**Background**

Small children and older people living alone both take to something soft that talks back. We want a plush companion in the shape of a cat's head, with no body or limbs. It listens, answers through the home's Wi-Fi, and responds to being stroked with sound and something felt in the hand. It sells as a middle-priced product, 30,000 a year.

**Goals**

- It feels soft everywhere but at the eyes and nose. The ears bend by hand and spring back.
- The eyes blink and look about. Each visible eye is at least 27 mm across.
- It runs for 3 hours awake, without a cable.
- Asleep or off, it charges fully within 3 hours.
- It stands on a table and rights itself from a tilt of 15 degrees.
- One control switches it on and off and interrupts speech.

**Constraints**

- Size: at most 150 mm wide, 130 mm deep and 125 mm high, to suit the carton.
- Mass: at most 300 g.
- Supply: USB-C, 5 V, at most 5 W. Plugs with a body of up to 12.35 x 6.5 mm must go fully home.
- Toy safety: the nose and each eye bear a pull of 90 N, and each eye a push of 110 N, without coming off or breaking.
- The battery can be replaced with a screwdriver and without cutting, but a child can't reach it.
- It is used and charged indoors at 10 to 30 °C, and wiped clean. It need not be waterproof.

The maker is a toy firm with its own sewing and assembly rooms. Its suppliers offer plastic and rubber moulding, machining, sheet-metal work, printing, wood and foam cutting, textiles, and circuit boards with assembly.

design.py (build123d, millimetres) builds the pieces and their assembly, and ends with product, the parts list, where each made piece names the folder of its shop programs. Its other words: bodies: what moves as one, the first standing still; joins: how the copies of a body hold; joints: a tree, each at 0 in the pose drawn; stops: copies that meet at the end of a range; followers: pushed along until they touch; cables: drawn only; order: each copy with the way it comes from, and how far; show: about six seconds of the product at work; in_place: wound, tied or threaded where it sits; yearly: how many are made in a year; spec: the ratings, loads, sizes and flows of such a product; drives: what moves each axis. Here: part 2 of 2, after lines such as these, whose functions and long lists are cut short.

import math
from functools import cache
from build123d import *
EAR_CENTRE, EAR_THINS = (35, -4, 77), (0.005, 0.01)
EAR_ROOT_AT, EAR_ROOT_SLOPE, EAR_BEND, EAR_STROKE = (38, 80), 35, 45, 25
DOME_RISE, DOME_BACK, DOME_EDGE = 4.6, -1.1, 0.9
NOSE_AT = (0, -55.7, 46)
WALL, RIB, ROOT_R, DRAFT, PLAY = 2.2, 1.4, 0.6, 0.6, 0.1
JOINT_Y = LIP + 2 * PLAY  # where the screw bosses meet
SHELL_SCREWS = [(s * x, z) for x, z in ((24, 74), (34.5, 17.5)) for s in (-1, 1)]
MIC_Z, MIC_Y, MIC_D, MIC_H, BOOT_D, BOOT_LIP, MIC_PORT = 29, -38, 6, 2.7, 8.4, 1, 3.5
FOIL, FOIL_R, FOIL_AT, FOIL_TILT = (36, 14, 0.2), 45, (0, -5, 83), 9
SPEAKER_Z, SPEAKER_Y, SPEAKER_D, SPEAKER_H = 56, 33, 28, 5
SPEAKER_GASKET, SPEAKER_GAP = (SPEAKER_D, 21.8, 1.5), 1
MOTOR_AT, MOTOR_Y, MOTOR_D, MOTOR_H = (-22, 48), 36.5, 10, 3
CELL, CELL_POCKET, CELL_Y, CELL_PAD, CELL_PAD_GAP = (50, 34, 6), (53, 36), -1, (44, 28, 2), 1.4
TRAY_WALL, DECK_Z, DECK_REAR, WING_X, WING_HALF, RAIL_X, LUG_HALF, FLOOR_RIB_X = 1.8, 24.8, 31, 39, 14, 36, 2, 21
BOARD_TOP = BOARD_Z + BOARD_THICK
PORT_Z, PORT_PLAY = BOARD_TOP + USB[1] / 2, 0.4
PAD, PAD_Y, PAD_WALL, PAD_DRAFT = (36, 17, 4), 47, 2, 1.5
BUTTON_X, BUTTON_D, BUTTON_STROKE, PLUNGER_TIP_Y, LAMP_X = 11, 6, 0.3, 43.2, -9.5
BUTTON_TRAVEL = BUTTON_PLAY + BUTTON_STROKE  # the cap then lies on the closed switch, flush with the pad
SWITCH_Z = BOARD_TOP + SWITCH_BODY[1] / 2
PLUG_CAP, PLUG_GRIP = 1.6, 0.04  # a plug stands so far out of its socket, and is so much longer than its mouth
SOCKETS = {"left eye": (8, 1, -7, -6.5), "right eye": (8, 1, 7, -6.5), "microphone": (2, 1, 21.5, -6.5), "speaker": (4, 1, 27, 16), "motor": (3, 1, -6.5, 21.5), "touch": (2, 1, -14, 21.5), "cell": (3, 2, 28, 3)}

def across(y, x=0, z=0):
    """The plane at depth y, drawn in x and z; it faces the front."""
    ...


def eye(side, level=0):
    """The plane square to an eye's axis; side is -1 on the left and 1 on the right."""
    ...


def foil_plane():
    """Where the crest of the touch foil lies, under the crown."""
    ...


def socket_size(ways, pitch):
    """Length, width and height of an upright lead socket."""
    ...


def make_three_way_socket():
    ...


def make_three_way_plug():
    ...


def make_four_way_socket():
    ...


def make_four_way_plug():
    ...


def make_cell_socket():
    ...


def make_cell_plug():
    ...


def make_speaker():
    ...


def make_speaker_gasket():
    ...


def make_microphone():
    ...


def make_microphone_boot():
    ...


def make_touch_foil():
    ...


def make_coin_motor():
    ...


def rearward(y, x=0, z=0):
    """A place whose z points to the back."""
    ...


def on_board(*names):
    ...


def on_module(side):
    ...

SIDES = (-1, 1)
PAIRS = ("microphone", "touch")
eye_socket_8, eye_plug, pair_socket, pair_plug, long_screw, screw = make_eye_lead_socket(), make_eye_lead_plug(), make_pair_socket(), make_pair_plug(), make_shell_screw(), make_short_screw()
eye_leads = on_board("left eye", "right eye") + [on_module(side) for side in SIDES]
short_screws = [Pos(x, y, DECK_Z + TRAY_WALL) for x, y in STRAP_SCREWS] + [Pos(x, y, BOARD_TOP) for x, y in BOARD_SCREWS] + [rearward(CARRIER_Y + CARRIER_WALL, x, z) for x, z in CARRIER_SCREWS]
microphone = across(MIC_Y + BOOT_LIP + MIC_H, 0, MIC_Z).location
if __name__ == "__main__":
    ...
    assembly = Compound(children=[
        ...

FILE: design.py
        *[place * eye_plug for place in eye_leads],  # Eye lead plug
        *[place * pair_socket for place in on_board(*PAIRS)],  # Pair socket
        *[place * pair_plug for place in on_board(*PAIRS)],  # Pair plug
        on_board("motor")[0] * make_three_way_socket(),  # Three-way socket-1
        on_board("motor")[0] * make_three_way_plug(),  # Three-way plug-1
        on_board("speaker")[0] * make_four_way_socket(),  # Four-way socket-1
        on_board("speaker")[0] * make_four_way_plug(),  # Four-way plug-1
        on_board("cell")[0] * make_cell_socket(),  # Cell socket-1
        on_board("cell")[0] * make_cell_plug(),  # Cell plug-1
        across(SPEAKER_Y, 0, SPEAKER_Z).location * make_speaker_gasket(),  # Speaker gasket-1
        across(SPEAKER_Y - SPEAKER_GAP, 0, SPEAKER_Z).location * make_speaker(),  # Speaker-1
        microphone * make_microphone_boot(),  # Microphone boot-1
        microphone * make_microphone(),  # Microphone-1
        foil_plane().location * make_touch_foil(),  # Touch foil-1
        across(MOTOR_Y, *MOTOR_AT).location * make_coin_motor(),  # Coin motor-1
        *[place * screw for place in short_screws],  # Short screw
        *[rearward(JOINT_Y + WALL, x, z) * long_screw for x, z in SHELL_SCREWS],  # Shell screw
    ])


# ---------------------------------------------------------------- product
def made(name, material, finish, **more):
    return {name: {"folder": name.lower().replace(" ", "_"), "material": material, "finish": finish, **more}}


def bought(name, what, material, finish, grams, **more):
    return {name: {"bought": what, "material": material, "finish": finish, "grams": grams, **more}}


def stuffed(name, grams):
    """Loose fibre at about 50 g a litre."""
    return bought(name, f"hollow polyester fibre stuffing, {grams} g", "fabric", "white fabric", grams)


def copies(name, *numbers):
    return [f"{name}-{k}" for k in numbers]


def put(what, way, travel=30):
    return {"put": what if isinstance(what, list) else [what], "from": list(way), "travel": travel}


def lead(diameter, colours, start, way, bends, socket):
    """Wires side by side from a part's terminals, over a loop of slack and down into their plug on the main board; a way without a colour stays empty."""
    ways, pitch, x, y = SOCKETS[socket]
    top = BOARD_TOP + socket_size(ways, pitch)[2] + PLUG_CAP
    points = [Vector(p) for p in (start, *bends, (x, y, top))]
    headings = [Vector(way), *((b - a).normalized() for a, b in zip(points, points[2:])), Vector(0, 0, -1)]
    beside = [(Vector(1, 0, 0) - h * h.X).normalized() * pitch for h in headings]
    return [{"d": diameter, "finish": f"{colour} plastic", "through": [["head", list(p + step * (k - (len(colours) - 1) / 2)), list(h)] for p, step, h in zip(points, beside, headings)]} for k, colour in enumerate(colours) if colour]


def eye_lead(side, socket):
    """Eight wires in one sleeve."""
    start = (on_module(side) * Pos(0, 0, socket_size(8, 1)[2] + PLUG_CAP)).position
    return lead(2, ["grey"], start, -eye(side).z_dir, [(side * 19, -19, 44), (side * 19, -17, 60), (side * 12, -12, 68), (side * 7, -6.5, 56)], socket)


def ear_pieces(name):
    return [f"{name} ear {piece}-1" for piece in ("back", "filling", "front", "insert")]


def ear_joint(name, side):
    slope = math.radians(EAR_ROOT_SLOPE)
    return {"name": f"{name.lower()} ear", "type": "hinge", "on": "head", "moves": f"{name.lower()} ear", "at": [side * EAR_ROOT_AT[0], EAR_CENTRE[1], EAR_ROOT_AT[1]],
            "axis": [math.cos(slope), 0, -side * math.sin(slope)], "range": [-EAR_BEND, EAR_BEND], "flexes": f"{name} ear back-1"}


WHITE, GREY, PINK = "#f6f3ee fabric", "#6f6b6d fabric", "#f6bcc6 fabric"
FRONT, BACK, ABOVE, BELOW = (0, -1, 0), (0, 1, 0), (0, 0, 1), (0, 0, -1)
EYE_AXES = [tuple(eye(side).z_dir) for side in SIDES]
MODULE = "round LCD module 1.28 inch 240 x 240 GC9A01, 3.3 V 0.15 W"
SWITCH = "side-push tactile switch EVQPUJ02K, 1.6 N, 12 V 50 mA"
WIRE_SOCKETS, WIRE_PLUGS = ([*copies(f"Pair {half}", 1, 2), f"Three-way {half}-1", f"Four-way {half}-1"] for half in ("socket", "plug"))  # microphone, touch, motor, speaker

product = {
    "name": "Plush AI companion cat head",
    "yearly": 30000,
    "pieces": {
        **made("Face panel", "fabric", WHITE), **made("Back panel", "fabric", WHITE), **made("Base panel", "fabric", WHITE), **made("Crown panel", "fabric", GREY),
        **made("Left brow patch", "fabric", GREY), **made("Right brow patch", "fabric", GREY),
        **made("Left ear front", "fabric", GREY), **made("Left ear back", "fabric", GREY), **made("Left ear insert", "fabric", PINK),
        **made("Right ear front", "fabric", GREY), **made("Right ear back", "fabric", GREY), **made("Right ear insert", "fabric", PINK),
        **made("Front lining", "fabric", "white fabric"), **made("Rear lining", "fabric", "white fabric"), **made("Base lining", "fabric", "white fabric"), **made("Zip facing", "fabric", "white fabric"),
        **made("Face backing", "felt", "white fabric"), **made("Port collar", "silicone", "#f6f3ee rubber"),
        **made("Eye binding", "felt", "#ebe5e3 fabric"), **made("Care label", "fabric", "white fabric"),
        **made("Nose", "ABS", "black plastic"), **made("Nose washer", "ABS", "white plastic"), **made("Eye rim", "ABS", "black plastic"), **made("Eye dome", "acrylic", "clear"),
        **made("Front shell", "ABS", "#dcdde8 plastic"), **made("Rear shell", "ABS", "#dcdde8 plastic"), **made("Display carrier", "ABS", "black plastic"), **made("Button cap", "ABS", "black plastic"),
        **made("Battery tray", "ABS", "#dcdde8 plastic"), **made("Battery strap", "ABS", "#dcdde8 plastic"), **made("Main board", "FR4", "green"),
        **made("Screen gasket", "foam", "black foam"), **made("Speaker gasket", "foam", "black foam"), **made("Cell pad", "foam", "black foam"),
        **made("Microphone boot", "silicone", "black rubber"), **made("Touch foil", "copper", "copper", flexible=True),
        **stuffed("Front filling", 3), **stuffed("Rear filling", 6), **stuffed("Base filling", 2), **stuffed("Left ear filling", 0.5), **stuffed("Right ear filling", 0.5),
        **bought("Zip", "concealed nylon zip No. 3, 200 mm, with slider", "fabric", "white plastic", 2.5),
        **bought("Mouth", "polyester embroidery thread, satin stitch", "fabric", "#262223 fabric", 0.05),
        **bought("Screen", MODULE, "glass", "#1f74dc plastic", 5), **bought("Screen board", MODULE, "FR4", "#12305a plastic", 4),
        **bought("Cell", "lithium polymer cell 603450, 3.7 V 1000 mAh, with protection board and 10k thermistor", "aluminium", "silver", 21),
        **bought("USB socket", "USB-C socket 16 pin, 5 V 3 A", "stainless steel 304", "stainless steel", 0.8),
        **bought("Switch body", SWITCH, "PA6", "stainless steel", 0.1), **bought("Switch plunger", SWITCH, "PA6", "black plastic", 0.01),
        **bought("Eye lead socket", "JST SH socket BM08B-SRSS-TB, 1 A", "PA6", "#efe6cf plastic", 0.2), **bought("Eye lead plug", "JST SH plug SHR-08V, 1 A", "PA6", "white plastic", 0.1),
        **bought("Pair socket", "JST SH socket BM02B-SRSS-TB, 1 A", "PA6", "#efe6cf plastic", 0.1), **bought("Pair plug", "JST SH plug SHR-02V, 1 A", "PA6", "white plastic", 0.05),
        **bought("Three-way socket", "JST SH socket BM03B-SRSS-TB, 1 A", "PA6", "#efe6cf plastic", 0.1), **bought("Three-way plug", "JST SH plug SHR-03V, 1 A", "PA6", "white plastic", 0.05),
        **bought("Four-way socket", "JST SH socket BM04B-SRSS-TB, 1 A", "PA6", "#efe6cf plastic", 0.1), **bought("Four-way plug", "JST SH plug SHR-04V, 1 A", "PA6", "white plastic", 0.05),
        **bought("Cell socket", "JST PH socket B3B-PH-K, 2 A", "PA6", "#efe6cf plastic", 0.2), **bought("Cell plug", "JST PH plug PHR-3, 2 A", "PA6", "white plastic", 0.1),
        **bought("Speaker", "speaker 28 mm, 4 ohm 2 W", "steel", "blackened steel", 6),
        **bought("Microphone", "electret microphone capsule 6 x 2.7, 2 V 0.5 mA", "aluminium", "aluminium", 0.2),
        **bought("Coin motor", "coin vibration motor 10 x 3, 3 V 70 mA", "steel", "stainless steel", 1),
        "Short screw": {"bought": "TAPPING 2x6"}, "Shell screw": {"bought": "TAPPING 2x10"},
    },
    "bodies": {"head": ["Rear shell-1"], "left ear": ear_pieces("Left"), "right ear": ear_pieces("Right"), "button": ["Button cap-1"], "switch": ["Switch plunger-1"]},
    "joins": [
        *[["Face panel-1", other, "sew"] for other in ("Left brow patch-1", "Right brow patch-1", "Crown panel-1", "Back panel-1", "Base panel-1", "Mouth-1", "Eye binding-1", "Eye binding-2")],
        *[[f"{name} brow patch-1", other, "sew"] for name in ("Left", "Right") for other in ("Crown panel-1", "Back panel-1")],
        ["Crown panel-1", "Back panel-1", "sew"], ["Back panel-1", "Zip-1", "sew"], ["Base panel-1", "Zip-1", "sew"], ["Base panel-1", "Care label-1", "sew"],
        *[["Face backing-1", other, "sew"] for other in ("Face panel-1", "Left brow patch-1", "Right brow patch-1", "Eye binding-1", "Eye binding-2", "Front lining-1")], ["Face backing-1", "Front shell-1", "glue"],
        *[join for k, lining in ((1, "Rear lining-1"), (2, "Base lining-1")) for join in (["Front lining-1", lining, "sew"], [f"Zip facing-{k}", lining, "sew"], [f"Zip facing-{k}", "Zip-1", "sew"])],
        ["Port collar-1", "Back panel-1", "sew"], ["Port collar-1", "Rear lining-1", "sew"],
        *[[f"{name} ear {a}-1", b, "sew"] for name in ("Left", "Right") for a, b in (("front", f"{name} ear insert-1"), ("front", f"{name} ear back-1"), ("back", "Crown panel-1"))],
        ["Nose washer-1", "Nose-1", "glue"], ["Nose washer-1", "Face backing-1", "glue"],  # the second keeps the nose from turning
        *[join for k in (1, 2) for join in ([f"Eye rim-{k}", "Front shell-1", "glue"], [f"Eye dome-{k}", f"Eye rim-{k}", "glue"], [f"Screen gasket-{k}", "Front shell-1", "glue"], [f"Eye lead socket-{k}", "Main board-1", "solder"], [f"Eye lead socket-{k + 2}", f"Screen board-{k}", "solder"])],
        *[[f"Screen board-{k}", "Display carrier-1", "glue"] for k in (1, 2)],  # transfer tape on the pocket's floor
        # Plugs hold by friction and can be pulled again
        *[[f"Eye lead plug-{k}", f"Eye lead socket-{k}", "press"] for k in (1, 2, 3, 4)], *[[plug, socket, "press"] for plug, socket in zip(WIRE_PLUGS, WIRE_SOCKETS)], ["Cell plug-1", "Cell socket-1", "press"],
        *[[part, "Main board-1", "solder"] for part in ("USB socket-1", "Switch body-1", "Cell socket-1", *WIRE_SOCKETS)],
        ["Cell pad-1", "Battery tray-1", "glue"], ["Speaker gasket-1", "Rear shell-1", "glue"], ["Speaker-1", "Rear shell-1", "glue"], ["Coin motor-1", "Rear shell-1", "glue"],
        ["Touch foil-1", "Front shell-1", "glue"], ["Microphone-1", "Microphone boot-1", "press"], ["Microphone boot-1", "Front shell-1", "press"],
    ],
    "joints": [
        ear_joint("Left", -1), ear_joint("Right", 1),  # cloth ears curl and crumple every way
        {"name": "button", "type": "slide", "on": "head", "moves": "button", "at": [BUTTON_X, PAD_Y, PORT_Z], "axis": list(FRONT), "range": [0, BUTTON_TRAVEL]},
        {"name": "switch", "type": "slide", "on": "head", "moves": "switch", "at": [BUTTON_X, PLUNGER_TIP_Y, SWITCH_Z], "axis": list(FRONT), "range": [0, BUTTON_STROKE]},
    ],
    "followers": [{"joint": "switch", "between": ["Switch plunger-1", "Button cap-1"], "toward": -1}],
    "drives": [],  # no axis is driven: ears and button are moved by hand, gaze and blink are drawn on the screens
    "stops": [{"joint": "button", "at": 0, "between": ["Button cap-1", "Rear shell-1"]}, {"joint": "button", "at": BUTTON_TRAVEL, "between": ["Button cap-1", "Switch plunger-1"]},
              {"joint": "switch", "at": BUTTON_STROKE, "between": ["Switch plunger-1", "Switch body-1"]}],
    # Rails: VBUS 5 V 1 A from the USB socket, through a 1.5 A fuse. VSYS 4.65 V from VBUS through a 3 A diode, or 3.4 to 4.2 V from the cell through the change-over transistor:
    # 4.1 W at most, 1.2 W in the mean. VBAT 3.7 V, 1.2 A at most. +3V3 from a 2 A step-down converter on VSYS, 0.6 A at most. +3V0, 10 mA, from a quiet regulator on VSYS that is off while muted.
    # The charger gives 0.48 A asleep or off. The amplifier's enable line, high whenever the toy is awake, turns it down to 0.12 A: with 0.48 A for the converter and 0.4 A for the amplifier that is 1 A.
    # Awake on the cable the closed core takes 1.45 W and stays within 19 K of the room; the thermistor stops the charge outside 0 to 45 C, and the processor reads it too.
    # Screens: +3V3, 45 mA each, one SPI bus with a select line each, by the eye leads. Speaker: class D amplifier on VSYS, strapped to 6 dB for 1.6 W, by its pair and the four-way plug.
    # Microphone: biased from +3V0, into an audio codec with 30 dB of gain, by its pair. Coin motor: +3V3, 80 mA, low-side transistor with its diode, by its pair and the three-way plug.
    # Touch foil: touch input, by one wire. Cell: plus, minus and thermistor. The button starts the converter and the processor keeps it on; held for 3 s, the processor lets go.
    # Held for about 10 s, it resets the processor whatever that does, which stops motor and speaker and switches off. Off, as it is shipped, it takes under 30 uA.
    "cables": [
        *eye_lead(-1, "left eye"), *eye_lead(1, "right eye"),
        *lead(0.8, ["red", "black"], (0, MIC_Y + BOOT_LIP + MIC_H, MIC_Z), BACK, [(0, -26, 31), (0, -18, 38), (2, -8, 48), (10, 3, 53), (20, 0, 52), (21.5, -6, 44)], "microphone"),
        *lead(0.8, ["black", None, None, "red"], (5, SPEAKER_Y - SPEAKER_GAP - SPEAKER_H, SPEAKER_Z - 4), FRONT, [(9, 17, 55), (18, 11, 57), (26, 14, 49)], "speaker"),
        *lead(0.8, ["red", None, "blue"], (MOTOR_AT[0], MOTOR_Y - MOTOR_H, MOTOR_AT[1]), FRONT, [(-21, 24, 51), (-14, 18, 54), (-7, 20, 47)], "motor"),
        *lead(0.8, ["yellow", None], foil_plane().from_local_coords((0, -FOIL[1] / 2, -FOIL[2])), (0, 0.6, -0.8), [(0, -2, 76), (-2, 13, 73), (-6, 14, 63), (-10, 1, 63), (-16, -1, 53), (-17, 9, 46), (-14, 19, 44)], "touch"),
        *lead(1.2, ["red", "white", "black"], (CELL[0] / 2 - 4, -15, DECK_Z), ABOVE, [(22, -15, 36), (26, -10, 46), (28, -1, 48)], "cell"),
    ],
    "order": [
        {"group": "tray", "steps": [
            {"put": ["Battery tray-1"]}, put("Cell pad-1", ABOVE), put("Cell-1", ABOVE), put("Battery strap-1", ABOVE), put(copies("Short screw", 1, 2), ABOVE),
            {"group": "board", "steps": [
                {"put": ["Main board-1"]}, put(["USB socket-1", "Cell socket-1", *copies("Eye lead socket", 1, 2), *WIRE_SOCKETS], ABOVE), put(["Switch body-1", "Switch plunger-1"], ABOVE)]},
            put("@board", ABOVE), put(copies("Short screw", 3, 4, 5), ABOVE)]},
        {"group": "front", "steps": [
            {"put": ["Front shell-1"]}, put("Touch foil-1", (0, 0.5, -1), 20), put("Microphone boot-1", BACK, 50), put("Microphone-1", BACK, 50), put(copies("Screen gasket", 1, 2), BACK, 60),
            {"group": "eyes", "steps": [
                {"put": ["Display carrier-1"]},
                *[step for k, axis in zip((1, 2), EYE_AXES) for step in (
                    # The module is sold with its socket soldered on
                    {"group": f"module {k}", "steps": [{"put": [f"Screen-{k}", f"Screen board-{k}"]}, put(f"Eye lead socket-{k + 2}", -Vector(axis), 10), put(f"Eye lead plug-{k + 2}", -Vector(axis), 10)]},
                    put(f"@module {k}", FRONT))]]},
            put("@eyes", BACK, 60), put(copies("Short screw", 6, 7, 8, 9), BACK, 40)]},
        {"group": "core", "steps": [
            {"put": ["Rear shell-1"]}, put("Speaker gasket-1", FRONT, 50), put("Speaker-1", FRONT, 50), put("Coin motor-1", FRONT, 50), put("Button cap-1", FRONT, 60),
            put("@tray", FRONT, 60), put([*copies("Eye lead plug", 1, 2), *WIRE_PLUGS], ABOVE, 8), put("Cell plug-1", ABOVE, 8),
            put("@front", FRONT, 40), put(copies("Shell screw", 1, 2, 3, 4), BACK, 50)]},
        # The cover is sewn, lined and filled on its own, with its ears; the bare core goes in through the zip, face first, with glue on its eye sockets.
        {"put": ["Face panel-1"]}, {"put": ["Mouth-1"], "in_place": "threaded"}, put(["Left brow patch-1", "Right brow patch-1"], FRONT, 60), put("Face backing-1", BACK, 60),
        put("Eye binding-1", EYE_AXES[0]), put("Eye binding-2", EYE_AXES[1]), put("Nose-1", FRONT), put("Nose washer-1", BACK), put("Front filling-1", BACK, 60), put("Front lining-1", BACK, 60),
        put("@core", BACK, 60), put("Rear lining-1", BACK, 80), put("Base lining-1", BELOW), put("Zip facing-1", BACK, 80), put("Zip facing-2", BACK, 80), put("Rear filling-1", BACK, 80), put("Base filling-1", BELOW),
        put("Zip-1", BACK, 80), put("Crown panel-1", ABOVE, 50), put("Base panel-1", BELOW), put("Back panel-1", BACK, 80), put("Port collar-1", BACK), put("Care label-1", BACK),
        *[step for name, side in (("Left", -1), ("Right", 1)) for step in (
            {"group": f"{name} ear", "steps": [{"put": [f"{name} ear back-1"]}, *[put(piece, FRONT) for piece in ear_pieces(name)[1:]]]}, put(f"@{name} ear", (side * 0.6, 0, 0.8)))],
        *[step for k, axis in zip((1, 2), EYE_AXES) for step in (
            {"group": f"lens {k}", "steps": [{"put": [f"Eye rim-{k}"]}, put(f"Eye dome-{k}", -Vector(axis), 15)]}, put(f"@lens {k}", axis, 15))],
    ],
    "show": [
        {"move": {"button": BUTTON_TRAVEL}, "seconds": 0.6}, {"light": True, "seconds": 0.6}, {"move": {"button": 0}, "seconds": 0.4},
        {"move": {"left ear": -EAR_STROKE}, "seconds": 0.9}, {"move": {"left ear": EAR_STROKE, "right ear": -EAR_STROKE}, "seconds": 1.2},
        {"move": {"left ear": -EAR_STROKE, "right ear": EAR_STROKE}, "seconds": 1.2}, {"move": {"left ear": 0, "right ear": 0}, "seconds": 1},
    ],
    "spec": {"size": [132, 115, 111], "grams": 230, "volts": 5, "watts": 5, "run_hours": 3, "loads": [
        # A toy's pull test on nose and eye, and its crush test on the eye
        {"on": "Nose-1", "newtons": 90, "way": list(FRONT), "at": list(NOSE_AT)},
        {"on": "Eye dome-1", "newtons": 90, "way": list(EYE_AXES[0]), "at": list(eye(-1, DOME_RISE).origin)},
        {"on": "Eye dome-2", "newtons": 110, "way": list(-eye(1).z_dir), "at": list(eye(1, DOME_RISE).origin)}]},
}
